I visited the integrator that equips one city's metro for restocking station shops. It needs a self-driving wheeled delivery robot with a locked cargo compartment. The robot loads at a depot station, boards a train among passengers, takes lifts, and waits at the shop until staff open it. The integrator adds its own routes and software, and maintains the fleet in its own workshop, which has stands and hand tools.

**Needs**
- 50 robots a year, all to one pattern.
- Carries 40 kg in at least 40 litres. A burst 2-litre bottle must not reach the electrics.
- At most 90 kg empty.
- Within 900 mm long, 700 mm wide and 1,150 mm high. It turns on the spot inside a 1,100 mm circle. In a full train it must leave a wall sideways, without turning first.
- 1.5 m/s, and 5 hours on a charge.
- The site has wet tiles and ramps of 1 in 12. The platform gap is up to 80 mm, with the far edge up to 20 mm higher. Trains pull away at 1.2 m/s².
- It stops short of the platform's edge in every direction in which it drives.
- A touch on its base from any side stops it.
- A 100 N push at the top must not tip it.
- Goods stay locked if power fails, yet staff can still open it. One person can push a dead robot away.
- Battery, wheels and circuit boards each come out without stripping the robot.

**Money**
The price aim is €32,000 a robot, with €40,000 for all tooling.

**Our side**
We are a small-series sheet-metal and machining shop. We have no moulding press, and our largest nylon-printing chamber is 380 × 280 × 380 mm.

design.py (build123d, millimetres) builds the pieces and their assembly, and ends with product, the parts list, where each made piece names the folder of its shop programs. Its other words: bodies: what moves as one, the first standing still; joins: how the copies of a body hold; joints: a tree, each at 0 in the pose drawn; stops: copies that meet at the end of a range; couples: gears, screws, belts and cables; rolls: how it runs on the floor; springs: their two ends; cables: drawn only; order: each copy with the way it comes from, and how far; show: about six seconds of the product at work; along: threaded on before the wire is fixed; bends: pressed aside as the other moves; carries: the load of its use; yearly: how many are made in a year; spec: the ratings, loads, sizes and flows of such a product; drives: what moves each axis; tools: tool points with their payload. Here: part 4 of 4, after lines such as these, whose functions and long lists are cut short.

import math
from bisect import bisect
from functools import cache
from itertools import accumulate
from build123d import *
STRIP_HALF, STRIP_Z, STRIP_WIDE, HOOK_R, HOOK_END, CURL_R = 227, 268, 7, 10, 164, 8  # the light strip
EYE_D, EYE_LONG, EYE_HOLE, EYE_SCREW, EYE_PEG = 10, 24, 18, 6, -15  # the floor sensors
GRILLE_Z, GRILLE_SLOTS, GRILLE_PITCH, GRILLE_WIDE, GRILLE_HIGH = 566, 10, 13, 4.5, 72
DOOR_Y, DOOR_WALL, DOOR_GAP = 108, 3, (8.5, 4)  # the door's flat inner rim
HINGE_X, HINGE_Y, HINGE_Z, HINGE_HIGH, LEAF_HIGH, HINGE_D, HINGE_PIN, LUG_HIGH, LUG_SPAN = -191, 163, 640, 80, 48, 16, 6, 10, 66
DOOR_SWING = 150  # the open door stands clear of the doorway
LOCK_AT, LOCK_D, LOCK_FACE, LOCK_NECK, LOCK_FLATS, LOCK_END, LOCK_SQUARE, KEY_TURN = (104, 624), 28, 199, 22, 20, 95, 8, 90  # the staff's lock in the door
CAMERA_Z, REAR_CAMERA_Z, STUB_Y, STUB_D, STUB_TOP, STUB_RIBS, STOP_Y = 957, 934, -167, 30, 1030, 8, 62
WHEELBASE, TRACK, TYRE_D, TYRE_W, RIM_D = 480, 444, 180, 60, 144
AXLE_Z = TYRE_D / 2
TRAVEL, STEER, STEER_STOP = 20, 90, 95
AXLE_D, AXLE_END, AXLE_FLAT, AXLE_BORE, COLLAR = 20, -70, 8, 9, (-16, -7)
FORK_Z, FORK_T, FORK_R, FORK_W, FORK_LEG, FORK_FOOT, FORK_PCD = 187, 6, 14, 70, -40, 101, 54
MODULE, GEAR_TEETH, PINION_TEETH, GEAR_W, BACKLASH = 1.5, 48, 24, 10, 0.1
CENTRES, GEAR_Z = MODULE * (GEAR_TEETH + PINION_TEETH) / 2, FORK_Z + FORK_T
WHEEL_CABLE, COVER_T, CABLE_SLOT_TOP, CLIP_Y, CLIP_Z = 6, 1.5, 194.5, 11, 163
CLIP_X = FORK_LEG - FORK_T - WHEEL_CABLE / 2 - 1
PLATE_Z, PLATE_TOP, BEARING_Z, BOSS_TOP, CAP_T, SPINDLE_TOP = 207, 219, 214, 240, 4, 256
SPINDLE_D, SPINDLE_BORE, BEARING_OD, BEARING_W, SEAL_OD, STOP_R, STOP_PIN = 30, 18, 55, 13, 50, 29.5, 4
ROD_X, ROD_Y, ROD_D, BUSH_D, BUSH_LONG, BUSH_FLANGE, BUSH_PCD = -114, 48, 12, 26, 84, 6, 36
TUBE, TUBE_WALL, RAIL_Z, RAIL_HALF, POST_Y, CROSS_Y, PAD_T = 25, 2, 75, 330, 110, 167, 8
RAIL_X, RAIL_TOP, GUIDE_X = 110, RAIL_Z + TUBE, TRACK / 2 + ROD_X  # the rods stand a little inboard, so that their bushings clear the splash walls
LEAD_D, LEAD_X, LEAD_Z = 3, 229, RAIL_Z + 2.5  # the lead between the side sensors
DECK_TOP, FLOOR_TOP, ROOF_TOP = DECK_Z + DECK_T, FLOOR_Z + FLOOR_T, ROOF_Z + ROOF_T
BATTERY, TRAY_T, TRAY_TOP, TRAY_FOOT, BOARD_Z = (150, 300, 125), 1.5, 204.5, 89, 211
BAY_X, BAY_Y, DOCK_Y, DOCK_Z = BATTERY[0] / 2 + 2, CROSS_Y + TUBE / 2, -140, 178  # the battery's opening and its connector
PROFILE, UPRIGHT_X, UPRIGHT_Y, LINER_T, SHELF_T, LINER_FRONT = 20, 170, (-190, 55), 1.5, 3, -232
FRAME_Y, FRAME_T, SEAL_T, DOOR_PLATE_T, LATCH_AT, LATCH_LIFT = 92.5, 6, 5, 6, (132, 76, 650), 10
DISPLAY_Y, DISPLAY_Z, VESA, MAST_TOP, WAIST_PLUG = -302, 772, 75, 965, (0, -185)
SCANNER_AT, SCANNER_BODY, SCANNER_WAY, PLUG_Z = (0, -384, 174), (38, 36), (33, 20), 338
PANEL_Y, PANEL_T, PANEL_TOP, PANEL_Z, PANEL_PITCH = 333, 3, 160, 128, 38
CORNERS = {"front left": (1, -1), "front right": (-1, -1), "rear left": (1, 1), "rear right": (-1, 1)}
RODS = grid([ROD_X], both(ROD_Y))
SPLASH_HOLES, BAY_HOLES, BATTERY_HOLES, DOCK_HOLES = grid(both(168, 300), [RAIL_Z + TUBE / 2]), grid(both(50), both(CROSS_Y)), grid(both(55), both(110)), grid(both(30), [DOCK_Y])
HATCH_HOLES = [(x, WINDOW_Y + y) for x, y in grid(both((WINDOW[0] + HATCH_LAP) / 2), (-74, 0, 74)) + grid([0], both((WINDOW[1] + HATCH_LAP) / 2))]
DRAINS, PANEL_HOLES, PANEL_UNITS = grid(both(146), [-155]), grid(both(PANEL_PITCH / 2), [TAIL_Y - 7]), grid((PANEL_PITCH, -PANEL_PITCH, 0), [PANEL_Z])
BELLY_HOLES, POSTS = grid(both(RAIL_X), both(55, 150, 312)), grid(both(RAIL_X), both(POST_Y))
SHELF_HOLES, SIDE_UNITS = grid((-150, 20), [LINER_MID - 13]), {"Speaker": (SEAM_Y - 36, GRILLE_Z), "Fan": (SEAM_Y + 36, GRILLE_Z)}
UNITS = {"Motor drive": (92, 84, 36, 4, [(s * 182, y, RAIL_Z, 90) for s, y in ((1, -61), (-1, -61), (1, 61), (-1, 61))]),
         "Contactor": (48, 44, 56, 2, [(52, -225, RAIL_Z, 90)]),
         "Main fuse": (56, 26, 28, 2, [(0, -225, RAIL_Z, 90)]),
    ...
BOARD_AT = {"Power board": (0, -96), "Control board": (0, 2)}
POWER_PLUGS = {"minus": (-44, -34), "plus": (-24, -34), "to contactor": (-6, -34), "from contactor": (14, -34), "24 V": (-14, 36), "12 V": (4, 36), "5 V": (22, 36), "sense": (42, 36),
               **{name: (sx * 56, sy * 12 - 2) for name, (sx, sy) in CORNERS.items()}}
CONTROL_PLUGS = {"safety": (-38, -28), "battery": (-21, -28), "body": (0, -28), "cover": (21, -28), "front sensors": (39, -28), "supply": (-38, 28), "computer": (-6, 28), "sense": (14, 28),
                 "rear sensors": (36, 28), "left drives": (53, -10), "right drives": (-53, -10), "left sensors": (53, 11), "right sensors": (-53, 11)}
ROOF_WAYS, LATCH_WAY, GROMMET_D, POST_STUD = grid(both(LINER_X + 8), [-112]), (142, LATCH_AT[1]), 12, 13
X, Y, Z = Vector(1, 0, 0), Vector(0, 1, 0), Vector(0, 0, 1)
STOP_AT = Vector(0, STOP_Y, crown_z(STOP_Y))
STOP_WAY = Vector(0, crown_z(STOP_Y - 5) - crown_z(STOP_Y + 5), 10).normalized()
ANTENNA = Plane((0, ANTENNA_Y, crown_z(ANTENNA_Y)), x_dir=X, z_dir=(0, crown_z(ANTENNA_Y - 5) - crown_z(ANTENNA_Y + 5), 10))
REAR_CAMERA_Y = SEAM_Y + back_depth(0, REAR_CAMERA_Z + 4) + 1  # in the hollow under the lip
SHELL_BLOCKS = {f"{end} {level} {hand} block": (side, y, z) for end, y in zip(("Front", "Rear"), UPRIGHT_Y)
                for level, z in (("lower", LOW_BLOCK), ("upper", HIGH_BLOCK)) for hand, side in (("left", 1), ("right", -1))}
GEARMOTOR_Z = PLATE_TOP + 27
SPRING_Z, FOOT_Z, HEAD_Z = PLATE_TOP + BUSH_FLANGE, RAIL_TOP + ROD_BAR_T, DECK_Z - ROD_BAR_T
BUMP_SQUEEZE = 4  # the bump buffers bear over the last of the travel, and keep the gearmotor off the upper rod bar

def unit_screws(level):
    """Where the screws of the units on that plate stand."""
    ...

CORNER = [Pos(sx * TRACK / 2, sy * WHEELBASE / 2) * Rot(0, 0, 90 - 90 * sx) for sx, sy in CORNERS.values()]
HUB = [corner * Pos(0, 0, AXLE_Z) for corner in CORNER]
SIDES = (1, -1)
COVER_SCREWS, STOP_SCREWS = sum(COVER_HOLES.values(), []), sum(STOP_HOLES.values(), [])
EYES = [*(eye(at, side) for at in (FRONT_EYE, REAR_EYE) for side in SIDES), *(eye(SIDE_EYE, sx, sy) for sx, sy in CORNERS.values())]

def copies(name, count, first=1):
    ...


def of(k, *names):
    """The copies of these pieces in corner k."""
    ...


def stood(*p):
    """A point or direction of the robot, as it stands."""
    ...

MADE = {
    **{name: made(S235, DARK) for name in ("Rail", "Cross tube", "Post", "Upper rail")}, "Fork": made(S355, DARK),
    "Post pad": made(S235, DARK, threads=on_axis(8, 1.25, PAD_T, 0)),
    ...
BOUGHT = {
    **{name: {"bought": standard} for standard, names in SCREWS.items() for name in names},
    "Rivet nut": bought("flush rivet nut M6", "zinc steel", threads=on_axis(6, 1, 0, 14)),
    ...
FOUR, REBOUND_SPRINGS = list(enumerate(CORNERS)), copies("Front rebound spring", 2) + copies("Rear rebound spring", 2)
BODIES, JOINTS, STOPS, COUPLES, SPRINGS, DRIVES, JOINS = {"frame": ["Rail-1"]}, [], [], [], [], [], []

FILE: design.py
for k, name in FOUR:
    spot = lambda *p: stood((CORNER[k] * Pos(*p)).position)
    BODIES |= {
        f"{name} carrier": of(k, "Steering housing", "Steering seal", "Steering bearing outer", "Bearing cap", "Cap screw", "Gear guard", "Guard screw", "Steering encoder", "Encoder screw", "Steering gearmotor", "Gearbox screw",
                              "Guide bushing", "Plain bearing", "Bushing screw", "Damper rod"),
        f"{name} pinion": of(k, "Gearmotor shaft", "Steering pinion", "Pinion washer", "Pinion screw"),
        f"{name} fork": of(k, "Fork", "Fork screw", "Cable cover", "Cable cover screw", "Cable clip", "Clip screw", "Spindle grommet", "Wave washer", "Axle block", "Block screw", "Axle clamp", "Clamp screw", "Spindle", "Spindle key", "Steering gear", "Stop pin", "Locknut", "Steering encoder ring",
                           "Steering bearing inner", "Axle", "Axle key", "Lead sleeve", "Wheel stator", "Brake", "Brake screw", "Wheel encoder head", "Outboard bearing inner", "Inboard bearing inner", "Motor plug"),
        f"{name} hub": of(k, "Rim", "Wheel rotor", "Tyre", "Brake hub", "Disc screw", "Hub cover", "Hub seal", "Hub screw", "Wheel encoder ring", "Outboard bearing outer", "Inboard bearing outer")}
    JOINTS += [{"name": f"{name} suspension", "type": "slide", "on": "frame", "moves": f"{name} carrier", "at": spot(ROD_X, 0, PLATE_Z), "axis": [0, 0, 1], "range": [-TRAVEL, TRAVEL]},
               {"name": f"{name} steering", "type": "hinge", "on": f"{name} carrier", "moves": f"{name} fork", "at": spot(0, 0, BEARING_Z + BEARING_W), "axis": [0, 0, 1], "range": [-STEER, STEER]},
               {"name": f"{name} steering pinion", "type": "hinge", "on": f"{name} carrier", "moves": f"{name} pinion", "at": spot(-CENTRES, 0, PLATE_TOP), "axis": [0, 0, 1]},
               {"name": f"{name} wheel", "type": "hinge", "on": f"{name} fork", "moves": f"{name} hub", "at": spot(0, 0, AXLE_Z), "axis": stood(X)}]
    STOPS += [{"joint": f"{name} suspension", "at": at, "between": [of(k, "Guide bushing")[0], of(k, rubber)[0]]} for at, rubber in ((-TRAVEL, "Droop buffer"), (TRAVEL - BUMP_SQUEEZE, "Bump buffer"))]
    COUPLES += [{"follows": f"{name} steering pinion", "drive": f"{name} steering", "ratio": -GEAR_TEETH / PINION_TEETH, "between": of(k, "Steering pinion", "Steering gear")}]
    SPRINGS += [{"copy": copy, "from": [f"{name} carrier", spot(*rod, SPRING_Z)], "to": ["frame", spot(*rod, HEAD_Z)]} for copy, rod in zip(of(k, "Spring"), RODS)]
    SPRINGS += [{"copy": REBOUND_SPRINGS[k], "from": ["frame", spot(ROD_X, 0, FOOT_Z)], "to": [f"{name} carrier", spot(ROD_X, 0, PLATE_Z)]}]
    DRIVES += [{"joint": f"{name} wheel", "by": of(k, "Wheel stator", "Wheel rotor"), "rated": 5, "peak": 18, "speed": 960, "brake": True},
               {"joint": f"{name} steering", "by": of(k, "Steering gearmotor", "Gearmotor shaft"), "rated": 10, "peak": 20, "speed": 90}]
    # The wheel bearings' inner rings and the steering bearings' rings are light push fits, held by shoulders, cap and locknut
    # The outboard inner ring settles against its wave washer, which takes up the scatter of the hub's lengths.
    JOINS += [[*of(k, a, b), "press"] for a, b in (("Spindle grommet", "Spindle"), ("Outboard bearing inner", "Axle"), ("Inboard bearing inner", "Axle"), ("Outboard bearing outer", "Rim"),
                                                   ("Inboard bearing outer", "Hub cover"), ("Hub seal", "Hub cover"), ("Tyre", "Rim"), ("Steering seal", "Steering housing"), ("Stop pin", "Steering gear"))]
    JOINS += [[*of(k, a, b), "glue"] for a, b in (("Wheel rotor", "Rim"), ("Wheel stator", "Axle"), ("Lead sleeve", "Axle"), ("Motor plug", "Axle"), ("Wheel encoder ring", "Hub cover"), ("Wheel encoder head", "Wheel stator"), ("Steering encoder ring", "Spindle"))]
    JOINS += [[ring_, *of(k, seat), "press"] for rings, seat in (("Steering bearing inner", "Spindle"), ("Steering bearing outer", "Steering housing")) for ring_ in of(k, rings)]
    JOINS += [[bearing, bushing, "press"] for bearing, bushing in zip(of(k, "Plain bearing"), 2 * of(k, "Guide bushing"))]
    JOINS += [[rubber, rod, "press"] for end in ("Droop buffer", "Bump buffer") for rubber, rod in zip(of(k, end), of(k, "Guide rod"))]
DOOR_PARTS = ["Door skin-1", "Door pull-1", "Door plate-1", "Lock housing-1", "Panel nut-5", "Hinge leaf-1", *copies("Leaf screw", 2)]
BODIES |= {"door": DOOR_PARTS, "bolt": ["Latch bolt-1"], "striker": ["Lock plug-1", "Striker-1", "Striker washer-1", "Striker screw-1"]}
JOINTS += [{"name": "latch", "type": "slide", "on": "frame", "moves": "bolt", "at": stood(LATCH_AT), "axis": [0, 0, 1], "range": [0, LATCH_LIFT]},
           {"name": "door", "type": "hinge", "on": "frame", "moves": "door", "at": stood(HINGE_X, HINGE_Y, HINGE_Z), "axis": [0, 0, 1], "range": [0, DOOR_SWING], "after": {"latch": LATCH_LIFT},
            "holds_by": ["Hinge base-1", "Hinge leaf-1"]},
           {"name": "key", "type": "hinge", "on": "door", "moves": "striker", "at": stood(LOCK_AT[0], DOOR_Y, LOCK_AT[1]), "axis": stood(Y), "range": [0, KEY_TURN], "holds_by": ["Lock housing-1", "Lock plug-1"]}]
STOPS += [{"joint": "door", "at": DOOR_SWING, "between": ["Hinge leaf-1", "Hinge base-1"]}, {"joint": "door", "at": 0, "between": ["Door plate-1", "Door seal-1"]},
          *({"joint": "latch", "at": at, "between": ["Latch bolt-1", "Latch case-1"]} for at in (0, LATCH_LIFT)),
          *({"joint": "key", "at": at, "between": ["Lock plug-1", "Lock housing-1"]} for at in (0, KEY_TURN))]
DRIVES += [{"joint": "latch", "by": ["Latch case-1", "Latch bolt-1"], "rated": 8, "peak": 15, "speed": 100}]

# MIG fillet welds
JOINS += [[tube_, rail, "weld"] for tube_ in copies("Cross tube", 4) for rail in copies("Rail", 2)]
JOINS += [[f"Post-{k + 1}", other, "weld"] for k in range(4) for other in (f"Rail-{k // 2 + 1}", f"Upper rail-{k // 2 + 1}", f"Post pad-{k + 1}")]
JOINS += [[f"Rivet nut-{k + 1}", "Rail-1" if x > 0 else "Rail-2", "crimp"] for k, (x, _) in enumerate(BELLY_HOLES)]
JOINS += [[nut, "Cross tube-1" if y > 0 else "Cross tube-2", "crimp"] for nut, (_, y) in zip(copies("Rivet nut", len(BAY_HOLES), len(BELLY_HOLES) + 1), BAY_HOLES)]
JOINS += [["Cargo tray-1", "Floor plate-1", "rests"]]
SENSOR_HOLDERS, SIDE_HOLDERS = ["Left sensor holder-1", "Right sensor holder-1"], copies("Side sensor holder", 4)
FACE_RIM, SLOT_INSERT = ["Left face rim-1", "Right face rim-1"], ["Left slot insert-1", "Right slot insert-1"]
COVER_BLOCKS = ["Left cover block-1", "Right cover block-1", "Front cover block-1", "Rear cover block-1"]
PRESSED = {"Battery hood-1": copies("Board standoff", 8) + copies("Computer standoff", 4), "Left panel-1": copies("Front nut", 3) + copies("Frame nut", 2),
           "Right panel-1": copies("Front nut", 3, 4) + copies("Frame nut", 2, 3), "Shelf-1": copies("Shelf nut", 4), "Display bracket-1": copies("Bracket nut", 4),
           "Left oval mount-1": copies("Oval insert", 2), "Right oval mount-1": copies("Oval insert", 2, 3),
           **{block: copies("Cover insert", 2, 2 * k + 1) for k, block in enumerate(COVER_BLOCKS)}, **{f"{name}-1": [f"Shell insert-{k + 1}"] for k, name in enumerate(SHELL_BLOCKS)}}
PRESSED["Front cover block-1"] += copies("Lidar insert", 2)
# Clinch nuts and standoffs are pressed in; the brass inserts are melted in
JOINS += [[nut, host, "press"] for host, nuts in PRESSED.items() for nut in nuts]
JOINS += [[grommet, "Roof plate-1", "snap"] for grommet in copies("Grommet", 3)]
# Flexible, gap-filling methacrylate adhesive; GLUE is its thinnest line. A fixture that stands for the frame holds the blocks while a shell or the cover is bedded on them.
BONDED = {"Base cover-1": [*COVER_BLOCKS, *SLOT_INSERT, "Light strip-1", *SENSOR_HOLDERS], "Light strip-1": ["LED tape-1"], "Deck plate-1": ["Waist collar-1"], "Battery-1": ["Battery pad-1"],
          "Slot mat-1": SLOT_INSERT, **{holder: [f"Floor sensor-{k + 1}"] for k, holder in enumerate(SLOT_INSERT + SENSOR_HOLDERS + SIDE_HOLDERS)},
          "Waist collar-1": ["Waist seal-1", "Waist apron-1"],
          "Front shell-1": [*(f"{name}-1" for name in SHELL_BLOCKS if "Front" in name), *FACE_RIM, "Brow-1", "Belly panel-1", "Seam strip-1"],
          "Rear shell-1": [*(f"{name}-1" for name in SHELL_BLOCKS if "Rear" in name), "Rear camera-1"],
          "Face window-1": FACE_RIM, "Brow-1": ["Front camera-1"], "Door frame-1": ["Door seal-1"], "Door skin-1": ["Door plate-1", "Door pull-1"],
          "Left oval-1": ["Left oval mount-1"], "Right oval-1": ["Right oval mount-1"]}
JOINS += [[piece, host, "glue"] for host, pieces in BONDED.items() for piece in pieces]


def put(names, way=None, travel=30, **more):
    names = [names] if isinstance(names, str) else names
    return {"put": names, **({"from": stood(way), "travel": travel} if way is not None else {}), **more}


def group(name, *steps):
    return {"group": name, "steps": list(steps)}


def corner_steps(k):
    """One corner is built on the bench: the hub, the spindle, then the housing round them."""
    out = X * list(CORNERS.values())[k][0]
    step = lambda names, way=None, travel=30: put(of(k, *([names] if isinstance(names, str) else names)), way, travel)
    pair = lambda n: [of(k, "Steering bearing inner")[n], of(k, "Steering bearing outer")[n]]
    bushings, plain = of(k, "Guide bushing"), of(k, "Plain bearing")
    return [
        *(group(bushing, put(bushing), put(lower, -Z), put(upper, Z)) for bushing, lower, upper in zip(bushings, plain[:2], plain[2:])),
        group(f"rim {k}", step("Rim"), step(("Outboard bearing inner", "Outboard bearing outer"), -out, 60), step("Brake hub", -out, 60), step("Disc screw", out), step("Wheel rotor", -out, 50), step("Tyre", -out, 70)),
        group(f"cover {k}", step("Hub cover"), step(("Inboard bearing inner", "Inboard bearing outer"), out), step("Hub seal", -out), step("Wheel encoder ring", out)),
        group(f"wheel {k}", step("Axle"), step("Axle key", -Z), step("Lead sleeve", Z), step("Wheel stator", out, 60), step("Brake", out, 50), step("Brake screw", -out, 80), step("Wheel encoder head", -out, 80),
              step("Wave washer", out), put(f"@rim {k}", out, 80), put(f"@cover {k}", -out, 80), step("Hub screw", -out, 60), step("Motor plug", -out)),
        group(f"spindle {k}", step("Spindle"), step("Spindle key", -out), step("Steering gear", Z, 80), step("Stop pin", Z, 70)),
        group(f"corner {k}", step("Steering housing"), step("Steering seal", -Z), put(pair(0), Z, 40), put(pair(1), Z, 40), step("Bearing cap", Z), step("Cap screw", Z),
              step(("Steering gearmotor", "Gearmotor shaft"), Z, 70), step("Gearbox screw", -Z), step("Steering pinion", -Z), step("Pinion washer", -Z), step("Pinion screw", -Z),
              put(f"@spindle {k}", -Z, 80), step("Locknut", Z), step(("Steering encoder", "Steering encoder ring"), Z), step("Encoder screw", Z), *(put(f"@{bushing}", Z, 110) for bushing in bushings), step("Bushing screw", Z, 60),
              step(("Damper rod", "Damper body"), -Z, 60), step("Gear guard", -Z), step("Guard screw", -Z), step("Fork", -Z, 40), step("Fork screw", -Z, 110), step("Cable cover", -Z, 110),
              step("Cable cover screw", -Z, 110), step("Cable clip", -out), step("Clip screw", -out, 20), step("Spindle grommet", Z), step("Axle block", -Z, 60), step("Block screw", -out, 32),
              put(f"@wheel {k}", -Z, 100), step("Axle clamp", -Z, 100), step("Clamp screw", -Z, 100))]


def all_corners(*names):
    return [copy for k in range(4) for copy in of(k, *names)]


def nth(n, name):
    """The same copy of a piece in each corner."""
    return [of(k, name)[n] for k in range(4)]


def nutted(host, *ways):
    """A sheet piece with its clinch nuts, pressed in beforehand."""
    return group(host, put(host), *(put(nuts, way, 8) for nuts, way in ways))


def oval_steps(k, hand):
    out, mount = X * SIDES[k], f"{hand} oval mount-1"
    return [group(mount, put(mount), put(PRESSED[mount], -out)), group(f"{hand} oval", put(f"{hand} oval-1"), put(f"@{mount}", -out, 60)), put(f"@{hand} oval", out, 110),
            put(copies("Oval screw", 2, 2 * k + 1), path=[stood(-out * 60), stood(0, 400, 0)])]


def shell_blocks(end):
    return [(k, f"{name}-1", X * side) for k, (name, (side, _, _)) in enumerate(SHELL_BLOCKS.items()) if end in name]


def block_steps(end):
    return [group(block, put(block), put(f"Shell insert-{k + 1}", -out)) for k, block, out in shell_blocks(end)]


BASE_UNITS = [copy for name, unit in UNITS.items() if unit[4][0][2] == RAIL_Z for copy in copies(name, len(unit[4]))]
RIVET_NUTS, UNIT_SCREWS = len(BELLY_HOLES + BAY_HOLES), len(unit_screws(RAIL_Z))
# Every screw in metal is set with medium thread lock; the hub covers are bedded in liquid gasket. The rods' screws are tightened last, with the corner sliding freely.
# Service: on stands, the battery drops out on its tray after four screws, and unplugs itself; the main fuse is reached through its opening.
# Under the cargo tray lie the waist plug and the deck's hatch, and under that the blade fuses and the boards. The ovals and shells unscrew from inside the cargo room.
# The body lifts off after its plug and four screws. The base cover rises after eight screws from below, on the slack of its leads, which part at the cover connector.
# A wheel comes off after its plug and four clamp screws. The front lidar drops out through the belly plate's notch after two screws from below, with the cover on.
# With no power, or a dead latch, the staff's key opens the door.
ORDER = [
    put("Rail-1"), put(copies("Cross tube", 4), -X), put("Rail-2", -X), put(copies("Post", 4), Z), put(copies("Upper rail", 2), Z, 60), put(copies("Post pad", 4), Z),
    put(copies("Rivet nut", RIVET_NUTS), -Z), put("Belly plate-1", -Z), put(copies("Belly screw", len(BELLY_HOLES)), -Z),
    put(copies("Splash wall", 4), Z, 230), *(put(copies("Splash screw", 4, 4 * k + 1), X * s) for k, s in enumerate(SIDES)),
    put(BASE_UNITS, Z, 230), put(copies("Unit screw", UNIT_SCREWS), Z, 230), put(copies("Bumper stop", len(STOP_SCREWS)), Z, 60), put(copies("Stop screw", len(STOP_SCREWS)), -Z),
    put("Service panel-1", Z, 100), put(copies("Panel screw", 2), Z, 100), put(["Isolator switch-1", "Charging socket-1", "Release switch-1"], Y, 60), put(copies("Panel nut", 3), -Y, 50),
    *(group(holder, put(holder), put(f"Floor sensor-{k + 5}", -EYES[k + 4].z_dir)) for k, holder in enumerate(SIDE_HOLDERS)), *(put(f"@{holder}", Z, 130) for holder in SIDE_HOLDERS),
    put(copies("Lead clip", 4), Z, 130), put(copies("Holder screw", 4) + copies("Lead clip screw", 4), Z, 130),
    group("hood", put("Battery hood-1"), put(PRESSED["Battery hood-1"], -Z, 140), put("Battery socket-1", -Z, 140), put(copies("Socket screw", 2), Z)), put("@hood", Z, 230), put(copies("Hood screw", 4), Z, 230),
    put(["Power board-1", "Control board-1", "Computer-1"], Z, 100), put(copies("Board screw", 8) + copies("Unit screw", 4, UNIT_SCREWS + 1), Z, 100),
    put(nth(0, "Rod bar"), Z, 200), put(all_corners("Guide rod"), Z, 200), put(all_corners("Droop buffer"), Z, 200), put(REBOUND_SPRINGS, Z, 200),
    *(step for k in range(4) for step in (*corner_steps(k), put(f"@corner {k}", Z, 300))),
    put(all_corners("Bump buffer"), Z, 60), put(all_corners("Spring"), Z, 80), put(nth(1, "Rod bar"), Z),
    group("deck", put("Deck plate-1"), put("Waist connector-1", Z), put("Connector nut-1", -Z)), put("@deck", Z, 40), put(copies("Waist post", 4), Z),
    put(all_corners("Rod foot screw"), -Z, 50), put(copies("Rod head screw", 8), Z), put("Hatch gasket-1", Z), put("Deck hatch-1", Z), put(copies("Hatch screw", len(HATCH_HOLES)), Z),
    group("battery", put("Battery tray-1"), put("Battery-1", Z), put(copies("Battery screw", 4), -Z), put("Battery pad-1", Z)), put("@battery", -Z, 150), put(copies("Tray screw", 4), -Z),
    *(group(block, put(block), put(PRESSED[block], -Z)) for block in COVER_BLOCKS),
    group("cover", put("Base cover-1"), put("Light strip-1", Y, 80), put("LED tape-1", Y, 80), *(put(half, Y, 80) for half in SLOT_INSERT), put("Slot mat-1", path=[stood(Z * 2), stood(-Y * 70)]), put(SENSOR_HOLDERS, -Y, 60),
          *(put(sensor, -plane.z_dir, 60) for sensor, plane in zip(copies("Floor sensor", 4), EYES)), *(put(f"@{block}", -Z, 160) for block in COVER_BLOCKS), put(copies("Cover mount", 8), -Z)),
    put("@cover", Z, 310), put(copies("Cover screw", 8), -Z), put("Front lidar-1", -Z, 160), put(copies("Lidar screw", 2), -Z, 130),
    group("collar", put("Waist collar-1"), put("Waist seal-1", -Z), put("Waist apron-1", -Y, 80)), put("@collar", Z, 90),
    group("body frame", put("Floor plate-1"), put(copies("Upright", 4), Z), put(copies("Upright screw", 4), -Z)), put("@body frame", Z), put(copies("Body screw", 4), Z, 600),
    put("Waist plug-1", Z, 100),
    nutted("Left panel-1", (copies("Front nut", 3), Y), (copies("Frame nut", 2), -Y)), nutted("Right panel-1", (copies("Front nut", 3, 4), Y), (copies("Frame nut", 2, 3), -Y)),
    nutted("Shelf-1", (copies("Shelf nut", 2), -X), (copies("Shelf nut", 2, 3), X)),
    group("face", put("Display bracket-1"), put(copies("Bracket nut", 4), -Y, 8), put("Face display-1", -Y), put(copies("Display screw", 4), Y, 90)),
    group("liner", put("@Shelf-1"), put("@Left panel-1", X), put(copies("Shelf screw", 2), X), put("@Right panel-1", -X), put(copies("Shelf screw", 2, 3), -X),
          put(["Speaker-1", "Fan-1"], X), put(["Speaker-2", "Fan-2"], -X), put(copies("Side screw", 4), -X), put(copies("Side screw", 4, 5), X),
          put(["Latch case-1", "Latch bolt-1"], Y, 60), put(copies("Latch screw", 2), X), put("Front panel-1", -Y), put(copies("Front screw", 6), -Y), put("@face", -Y), put(copies("Bracket screw", 4), Y, 350)),
    put("@liner", Z, 500), put("Roof plate-1", Z), put(copies("Grommet", 3), Z), put(copies("Upright screw", 4, 5), Z), put(["Lidar bracket-1", "Modem-1", "Body hub-1"], Z), put(copies("Roof screw", 8), Z, 120),
    put("Door frame-1", path=[stood(Z * 10), stood(Y * 40)]), put(copies("Frame screw", 4), Y), put("Door seal-1", Y),
    group("door", put("Door plate-1"), put(["Lock housing-1", "Lock plug-1"], Y), put("Panel nut-5", -Y), put("Striker-1", -Y), put("Striker washer-1", -Y, 60), put("Striker screw-1", -Y, 60),
          put(["Hinge leaf-1", "Hinge base-1"], Y), put(copies("Leaf screw", 2), -Y)),
    put("@door", Y, 80, aside={"Latch bolt-1": [0, 0, LATCH_LIFT]}), put(copies("Hinge screw", 2), -Y),
    *block_steps("Front"), *block_steps("Rear"),
    group("front", put("Front shell-1"), *(put(f"@{block}", Y, 200) for _, block, _ in shell_blocks("Front")), *(put(half, -Y, 60) for half in FACE_RIM), put("Face window-1", -Y, 60), put("Brow-1", -Y, 60),
          put("Front camera-1", Y, 300), put("Belly panel-1", -Y, 120), put("Seam strip-1", Y), put("Antenna-1", ANTENNA.z_dir), put("Antenna nut-1", -ANTENNA.z_dir)),
    put("@front", -Y, 420), put("Top lidar-1", Z, 60), put("Lidar nut-1", -Z, 20),
    group("rear", put("Rear shell-1"), *(put(f"@{block}", -Y, 130) for _, block, _ in shell_blocks("Rear")), put("Rear camera-1", Y, 90), put("Stop button-1", STOP_WAY, 70), put("Panel nut-4", -STOP_WAY, 60)),
    put("@rear", Y, 420), *(put(copies(name, 8)[k::2], path=[stood(-s * 90, 0, 0), stood(0, 400, 0)]) for k, s in enumerate(SIDES) for name in ("Shell washer", "Shell screw")),
    *oval_steps(0, "Left"), *oval_steps(1, "Right"), put("Cargo tray-1", path=[stood(Z * 160), stood(Y * 480)]),
    group("door skin", put("Door skin-1"), put("Door pull-1", -Y, 100)), put("@door skin", Y, 120)]


def cable(d, *legs, finish="black rubber"):
    """Each leg is a body and the corners of the way on it, bent at 3.2 d; between two legs the cable hangs in a free loop."""
    through = []
    for body, *corners in legs:
        at = [Vector(p) for p in corners]
        ways = [(b - a).normalized() for a, b in zip(at, at[1:])]
        bends = [(p + way * (s * 3.2 * d * math.tan(math.radians(a.get_angle(b)) / 2)), way) for p, a, b in zip(at[1:], ways, ways[1:]) for s, way in ((-1, a), (1, b))]
        through += [[body, stood(p), stood(way)] for p, way in [(at[0], ways[0]), *bends, (at[-1], ways[-1])]]
    return {"d": d, "finish": finish, "through": through}


def fixed(d, *corners, **more):
    return cable(d, ("frame", *corners), **more)


def hop(d, start, z, *rest, **more):
    """Up from start to the height z, across by way of the rest, and straight to the last of them."""
    return fixed(d, start, *((*tuple(p)[:2], z) for p in (start, *rest)), rest[-1], **more)


def plug(board_name, places):
    return lambda name, pin=0: (BOARD_AT[board_name][0] + places[name][0] + pin, BOARD_AT[board_name][1] + places[name][1], BOARD_Z + 2)


def lid(name, k=0, dx=0, dy=0):
    """A point on top of a boxed unit."""
    x, y, z, _ = UNITS[name][4][k]
    return x + dx, y + dy, z + UNITS[name][2]


def corner_cables(k, name):
    (sx, sy), fork, carrier, up = CORNERS[name], f"{name} fork", f"{name} carrier", Z * 30
    at, hub = (lambda *p: (CORNER[k] * Pos(*p)).position), (lambda *p: (HUB[k] * Pos(*p)).position)
    drive, inward, out = (lambda dx, dy: Vector(lid("Motor drive", k, sx * dx, sy * dy))), Y * -sy, sum(COLLAR) / 2 + 0.6
    in_axle, in_slot = (lambda v: (fork, hub(AXLE_END + 8, v, -1.5), hub(out, v, -1.5))), FORK_Z + FORK_T / 2
    motor, encoder = at(-CENTRES - 140, 0, GEARMOTOR_Z) + inward * 18, at(0, 0, SPINDLE_TOP - 6) + inward * 28
    return [cable(3, (*in_axle(0), hub(out, 0, 44))), cable(1.2, (*in_axle(2.1), hub(out, 2.1, 30), hub(-3, 2.1, 30))),
            cable(1.2, (*in_axle(-2.1), hub(out, -2.1, 21), hub(out, -19, 10), hub(out, -19, -8), hub(out, -5, -23))),
            cable(WHEEL_CABLE, (fork, at(AXLE_END - 7, 0, AXLE_Z + 16), at(AXLE_END - 7, 0, 123), at(CLIP_X, 0, 150), at(CLIP_X, 0, in_slot), at(4.5, 0, in_slot), at(4.5, 0, 215), at(0, 0, 240), at(0, 0, SPINDLE_TOP - 2)),
                  ("frame", drive(28, 36) + Z * 100, drive(28, 36)), finish="orange rubber"),
            cable(5, (carrier, motor, motor + inward * 30), ("frame", (sx * 90, sy * 152, 215), (sx * 158, sy * 152, 215), drive(-24, 36) + Z * 90, drive(-24, 36))),
            cable(3, (carrier, encoder, encoder + inward * 20), ("frame", drive(4, 36) + up * 3, drive(4, 36))),
            hop(6, on_power(name), 281, drive(-30, -16), finish="red rubber")]


def along_plate(n):
    """From a side ultrasonic sensor's back down to the clips on the belly plate, inboard of the cover block and under its way."""
    x, y, z = lid("Ultrasonic sensor", n)
    lane = math.copysign(LEAD_X, x)
    return [(x - math.copysign(7, x), y, z - 20), (lane, y, z - 20), (lane, 0.65 * y, LEAD_Z)]


def side_cables(k, s, hand):
    way, sensor = (lambda dy: (ROOF_WAYS[k][0], ROOF_WAYS[k][1] + dy)), (lambda n, dy=0: lid("Ultrasonic sensor", n, 0, dy))
    down = lambda dy, y, z: fixed(3, (s * 45, way(dy)[1], ROOF_TOP + 14), (*way(dy), ROOF_TOP + 14), (*way(dy), z + 40), (way(0)[0], y, z), (way(0)[0], y, GRILLE_Z + 25))
    return [hop(4, on_control(f"{hand} drives"), 238, lid("Motor drive", k, 0, 30)), hop(4, lid("Motor drive", k, s * 20, 30), 135, lid("Motor drive", k + 2, s * 20, -30)),
            hop(5, lid("Motor drive", k, s * 32, 30), 140, lid("Motor drive", k + 2, s * 32, -30), **RED),
            hop(3, on_control(f"{hand} sensors"), 232, sensor(5 + 2 * k)), fixed(LEAD_D, *along_plate(5 + 2 * k), *along_plate(4 + 2 * k)[::-1]),
            *(fixed(3, *eye_lead(n, 38), (s * 216, sy * 114, 140), (*sensor(m, sy * 6)[:2], 140), sensor(m, sy * 6)) for n, m, sy in ((4 + k, 4 + 2 * k, -1), (6 + k, 5 + 2 * k, 1))),
            down(-2, SIDE_UNITS["Speaker"][0], 620), down(2, SIDE_UNITS["Fan"][0], 640)]

def eye_lead(k, back):
    """A floor sensor's lead, as far as this behind its face."""
    return [EYES[k].origin - EYES[k].z_dir * far for far in (EYE_LONG, back)]


def cover_lead(k, *corners):
    """From a unit on the cover to the cover connector, by a loop with slack for the cover's whole lift."""
    x, y, z = lid("Cover connector", 0, 0, 6 * (k - 1))
    return fixed(3, *corners, (70, y, 215), (70, y, 175), (-80, y, 175), (-80, y, 135), (x, y, 135), (x, y, z))


# Supply: the 38.4 V 20 Ah battery feeds the power board's M5 terminals through the 60 A fuse and the isolator, on 10 mm2 leads with ring lugs.
# Charging, 10 A: the socket goes straight to the battery's own charge port, so it is dead without a charger and works with the isolator off.
# Drive rail, 38.4 V 40 A: from the power board through the contactor and back, then a 20 A fuse, a 30 A plug and a 2.5 mm2 lead to each of the four drives, which draws 10 A at most.
#   Each drive runs one wheel motor (15 A peak), its brake and encoder by the orange cable through the spindle, and one steering gearmotor (6 A peak) with its absolute encoder.
#   In the axle, the three 0.75 mm2 PTFE phase wires (4 A rated) are drawn as one lead
# 24 V 4 A: its converter feeds the safety relay, and through it the contactor's coil and, by a 1.5 mm2 lead to each side, the drives' enable inputs and the four brakes.
#   The drives lift the brakes with 3.3 A in all, and hold them at half voltage. None of this crosses a board.
# 12 V 8 A: its converter feeds the computer and the control board, which switches the light strip, the fans and the latch, and feeds the body's hub, modem and display.
# 5 V 5 A: its converter feeds the top lidar and the two cameras through the hub; the front lidar hangs on the computer's USB, the range sensors on the control board's 5 V and RS-485.
# Stop: the safety relay opens the contactor and drops the brakes, while computer and modem stay on. It is tripped by the button's two channels, by any of the four bumper switches,
#   by a plug in the charging socket, by the release switch, and by the control board when the computer falls silent or a floor sensor loses the floor. Drives and battery talk on CAN.
# Bumper: a push of about 60 N on any side of the base cover shifts it 2 and opens a bumper switch; braking puts only 18 N on it. Within 500 of anything that its lidars or ultrasonic
#   sensors see, the robot creeps: 0.3 m/s ahead, 0.15 astern or sideways. Laden, mounts and brakes (closed 60 ms after the trip) then stop it in 23 of the nose's 25, and 12 of the others' 15.
# Edges: it travels along its own two axes, where each leading wheel has a floor sensor in its track. Laden, they see the floor 950 ahead of the wheels, 930 behind and 500 beside them.
# Release: the staff's key switch puts the release battery on the drives' release inputs. They lift the brakes, and the robot can be pushed, even with its battery flat or isolated.
on_power, on_control = plug("Power board", POWER_PLUGS), plug("Control board", CONTROL_PLUGS)
lug = lambda name: (*on_power(name)[:2], BOARD_Z + 12)
waist = lambda dx, dy, z=DECK_TOP - 24: (WAIST_PLUG[0] + dx, WAIST_PLUG[1] + dy, z)
rear = lambda k, back, dx=0, dz=0: (PANEL_UNITS[k][0] + dx, PANEL_Y - back, PANEL_Z + dz)
dock = lambda x, out=0: (x, DOCK_Y - 12 - out, DOCK_Z + 12)
relay = lambda side, y, z: (lid("Safety relay")[0] + side * UNITS["Safety relay"][1] / 2, y, z)
bumper = lambda k, *offset: Vector(lid("Bumper switch", k)) + Vector(*offset)
inboard = lambda k: [bumper(k, SIDES[k % 2] * dx, 7, dz) for dx, dz in ((-6, -9), (-90, -9), (-112, 13))]
from_nose = lambda k: [bumper(k, SIDES[k] * dx, dy, dz) for dx, dy, dz in ((-6, 7, -14), (-16, 9, -14), (-34, 20, -3), (-40, 40, -3))]
over_tube = lambda n, dx: [Vector(p := lid("Ultrasonic sensor", n)) + (dx * math.copysign(1, p[0]), -math.copysign(dy, p[1]), -3) for dy in (7, 13)]
RED, LANE, LOW_LANE, RISER_Y = {"finish": "red rubber"}, TRAY_FOOT - 1, RAIL_TOP + 2, LINER_FRONT - 12  # at both ends the leads lie low, under the cover blocks' stroke
CABLES = [
    *(lead for k, name in FOUR for lead in corner_cables(k, name)), *side_cables(0, 1, "left"), *side_cables(1, -1, "right"),
    fixed(7, dock(0), dock(0, 58), lid("Main fuse", 0, 0, 15), **RED),
    fixed(7, lid("Main fuse", 0, 0, -20), (0, -245, 150), (LANE - 4, -275, 150), (LANE, -200, 150), (LANE, 220, 150), rear(0, 85, 5), rear(0, 40, 5), **RED),
    fixed(7, rear(0, 40, -5), rear(0, 70, -5), (-LANE, 215, 140), (-LANE, -129, 140), (-LANE, -129, 262), (*lug("plus")[:2], 262), lug("plus"), **RED),
    fixed(7, dock(-16), dock(-16, 30), (-44, -182, 250), (*lug("minus")[:2], 250), lug("minus")),
    hop(7, lug("to contactor"), 274, (26, -182), lid("Contactor", 0, -10, 17), **RED), hop(7, lug("from contactor"), 256, lid("Contactor", 0, 10, 17), **RED),
    fixed(5, rear(1, 32, 0, 4), rear(1, 70, 0, 4), (-LANE + 6, 230, 190), (-LANE + 6, -176, 190), (-28, -176, 190), dock(-28)),
    *(hop(4, on_power(f"{v} V"), z, lid(f"Converter {v} V", 0, 0, -22)) for v, z in ((24, 274), (12, 274), (5, 274))),
    fixed(4, lid("Converter 24 V", 0, 0, 15), (-62, 237, 120), (-LANE, 180, 120), (-LANE, -260, 120), relay(-1, -260, 120)),
    hop(4, lid("Converter 12 V", 0, -14, -22), 262, on_control("supply")), fixed(4, lid("Converter 12 V", 0, 14, -22), (14, 200, 232), (14, 144, 232)),
    hop(4, lid("Converter 5 V", 0, 14, -22), 247, (76, -165), waist(7, 5)),
    # the stop circuit and the brakes' release
    hop(3, lid("Safety relay", 0, 0, 8), 168, lid("Contactor", 0, 0, -7)), hop(4, lid("Safety relay", 0, -6, 32), 242, (-68, -100), (-60, -50), on_control("safety")),
    hop(4, lid("Safety relay", 0, 6, 32), 240, waist(-6, -6)),
    fixed(5, relay(1, -214, 136), (-14, -214, 136), (-14, -172, 136), (LANE, -172, 136), (LANE, -69, 136), (174, -69, 136), lid("Motor drive", 0, -8, -8), **RED),
    hop(5, lid("Safety relay", 0, -5, 18), 170, (-82, -186), (-82, -69), lid("Motor drive", 1, 8, -8), **RED),
    fixed(3, *inboard(2), (LANE, -9, 118), (LANE, -164, 118), (-26, -164, 118), (-26, -208, 118), relay(1, -208, 118)),
    fixed(3, *inboard(3), (-94, -9, 118), (-93, -60, 112), (-84, -130, 112), (-82, -222, 112), relay(-1, -222, 112)),
    fixed(3, rear(1, 32, 0, -5), rear(1, 64, 0, -5), (-LANE, 262, 130), (-LANE, -246, 130), relay(-1, -246, 130)),
    fixed(3, rear(2, 36, -6, 4), rear(2, 60, -6, 4), (-30, 270, 162), (-82, 200, 150), (-82, -210, 150), (-82, -232, 136), relay(-1, -232, 136)),
    fixed(3, *from_nose(0), (40, -291, LOW_LANE), (-50, -291, LOW_LANE), (-50, -278, LOW_LANE)), fixed(3, *from_nose(1), (-60, -296, LOW_LANE), (-60, -278, LOW_LANE)),
    hop(3, lid("Converter 24 V", 0, 14, 22), 118, lid("Release battery", 0, -48, -10)), fixed(4, lid("Release battery", 0, 0, -8), (0, 273, PANEL_Z - 5), rear(2, 36, 0, -5), **RED),
    *(fixed(4, rear(2, 36, s * 2.5, 6), rear(2, 52, s * 2.5, 6), (s * 12, 262, 176), (s * LANE, 222, 176), (s * LANE, 69, 176), (s * 174, 69, 176), lid("Motor drive", k + 2, -s * 8, 8), **RED) for k, s in enumerate(SIDES)),
    # signals in the base
    fixed(3, dock(28), dock(28, 14), (28, -166, 238), (34, -100, 238), (-4, -44, 262), (*on_control("battery")[:2], 262), on_control("battery")),
    hop(3, on_power("sense"), 240, on_control("sense")), hop(6, on_control("body"), 250, (-14, -110), (-12, -150), waist(0, 7)),
    fixed(3, (-6, 48, 236), (*on_control("computer")[:2], 236), on_control("computer")), fixed(5, (-28, 48, 249), (-28, -100, 258), (-16, -130, 258), waist(-8, 1, 256), waist(-8, 1)),
    fixed(3, on_control("front sensors"), (*on_control("front sensors")[:2], 230), (LANE - 6, -26, 230), (LANE - 6, -26, 125), (LANE - 6, -270, 125), (86, -297, LOW_LANE), *over_tube(0, -6)[::-1]),
    fixed(3, on_control("rear sensors"), (*on_control("rear sensors")[:2], 226), (LANE - 6, 30, 226), (LANE - 6, 30, 125), (LANE - 6, 262, 125), (LANE - 6, 288, LOW_LANE), (88, 304, LOW_LANE), *over_tube(2, 5)[::-1]),
    fixed(3, (91, -378, 84), (88, -339, 84), (58, -335, 90), (42, -328, 104), (24, -312, 103), (-24, -312, 103), (-42, -328, 104), (-58, -335, 90), (-88, -339, 84), (-91, -378, 84)),
    fixed(3, *over_tube(2, -5), (80, 316, LOW_LANE), (-80, 316, LOW_LANE), *over_tube(3, -5)[::-1]),
    fixed(3, (-8, -331, 95), (-8, -320, 112), (-LANE + 7, -290, 197), (-LANE + 7, 96, 197), (-LANE + 7, 96, 235), (-57, 96, 235)),
    fixed(4, (8, -331, 95), (8, -320, 112), (12, -290, 200), (12, -230, 280), (24, -200, 284), (*on_control("cover")[:2], 284), on_control("cover")),
    # on the cover, tied to bonded mounts
    cover_lead(0, (0, SCANNER_AT[1] + 18, 183), (0, -348, 183), (0, -348, 215)), cover_lead(1, (18, -382, STRIP_Z), (18, -342, STRIP_Z), (18, -342, 215)),
    cover_lead(2, *eye_lead(1, 50), (-100, -336, 236), (20, -336, 236)), fixed(3, *eye_lead(0, 38), (100, -350, 242), (-100, -350, 242), *eye_lead(1, 38)[::-1]),
    fixed(3, *eye_lead(2, 38), (140, 334, 224), (-140, 334, 224), *eye_lead(3, 38)[::-1]),
    fixed(3, *eye_lead(2, 36), (200, 304, 262), (190, 285, 296), (190, 250, 307), (190, -285, 307), (196, -325, 290), *eye_lead(0, 46)[::-1]),
    # in the body, with a loop behind the waist plug
    fixed(8, waist(-4, 26, PLUG_Z), waist(-4, 65, PLUG_Z), waist(52, 65, PLUG_Z), (52, -205, PLUG_Z + 8), (52, RISER_Y, 358), (52, RISER_Y, 420), (0, RISER_Y, 700), (0, RISER_Y, 880), (0, -134, 880)),
    fixed(4, waist(5, 26, PLUG_Z), waist(5, 54, PLUG_Z), waist(42, 54, PLUG_Z), (42, -205, PLUG_Z + 10), (42, RISER_Y, 360), (42, RISER_Y, 420), (-10, RISER_Y, 700), (-10, RISER_Y, 915), (-10, -60, 915),
          STOP_AT - STOP_WAY * 72, STOP_AT - STOP_WAY * 42),
    fixed(4, (-25, -134, 876), (-25, DISPLAY_Y - 8, 876), (-25, DISPLAY_Y - 8, DISPLAY_Z + 85)), fixed(5, (0, -90, 875), (0, -67, 875)),
    hop(4, lid("Body hub"), 915, (0, STUB_Y, MAST_TOP - 14)), fixed(3, lid("Modem", 0, 8), (8, -40, 945), ANTENNA.origin - ANTENNA.z_dir * 45, ANTENNA.origin - ANTENNA.z_dir * 15),
    fixed(3, lid("Body hub", 0, 25), (25, -112, 938), (10, -230, 938), (10, -255, CAMERA_Z), (10, -282, CAMERA_Z)),
    fixed(3, lid("Body hub", 0, -25), (-25, -112, 925), (-25, 56, 925), (0, 76, REAR_CAMERA_Z), (0, REAR_CAMERA_Y - 35, REAR_CAMERA_Z)),
    fixed(3, lid("Body hub", 0, 36, 12), (36, -100, 900), (*LATCH_WAY, 878), (*LATCH_WAY, LATCH_AT[2] + 64))]
SPOT_TURN = round(math.degrees(math.atan2(WHEELBASE, TRACK)))
steered = lambda angle: {f"{name} steering": angle(sx, sy) for name, (sx, sy) in CORNERS.items()}
sprung = lambda front, rear: {f"{name} suspension": front if sy < 0 else rear for name, (_, sy) in CORNERS.items()}
product = {
    "name": "Metro delivery robot", "yearly": 50,
    "pieces": {**{name: {"folder": name.lower().replace(" ", "_"), **piece} for name, piece in MADE.items()}, **BOUGHT},
    "bodies": BODIES, "joins": JOINS, "joints": JOINTS, "stops": STOPS, "couples": COUPLES, "springs": SPRINGS, "drives": DRIVES, "cables": CABLES, "order": ORDER,
    "bends": [list(pair) for k in range(4) for pair in zip(of(k, "Bump buffer"), of(k, "Plain bearing")[2:])],  # the upper bearing is flush with the bushing's neck, and both press the buffer
    "rolls": {"along": stood(-Y), "wheels": [[f"{name} wheel", f"Tyre-{k + 1}"] for k, name in FOUR]},
    "tools": [{"on": "Floor plate-1", "at": stood(0, -65, FLOOR_TOP), "payload_kg": 40}],
    "carries": [{"on": ["Cargo tray-1"], "newtons": 300}, {"on": ["Shelf-1"], "newtons": 100}],
    "show": [{"light": True, "move": {"roll": 300}, "seconds": 1.2},
             {"move": sprung(12, 0), "seconds": 0.3}, {"move": sprung(0, 12), "seconds": 0.3}, {"move": sprung(0, 0), "seconds": 0.3},
             {"move": steered(lambda sx, sy: STEER), "seconds": 1}, {"move": steered(lambda sx, sy: SPOT_TURN * sx * sy), "seconds": 1}, {"move": steered(lambda sx, sy: 0), "seconds": 0.6},
             {"move": {"latch": LATCH_LIFT}, "seconds": 0.3}, {"move": {"door": DOOR_SWING - 10}, "seconds": 1.2}],
    "spec": {"grams": 70000, "size": [790, 560, STUB_TOP], "volts": 38.4, "watts": 130, "run_hours": 5}}
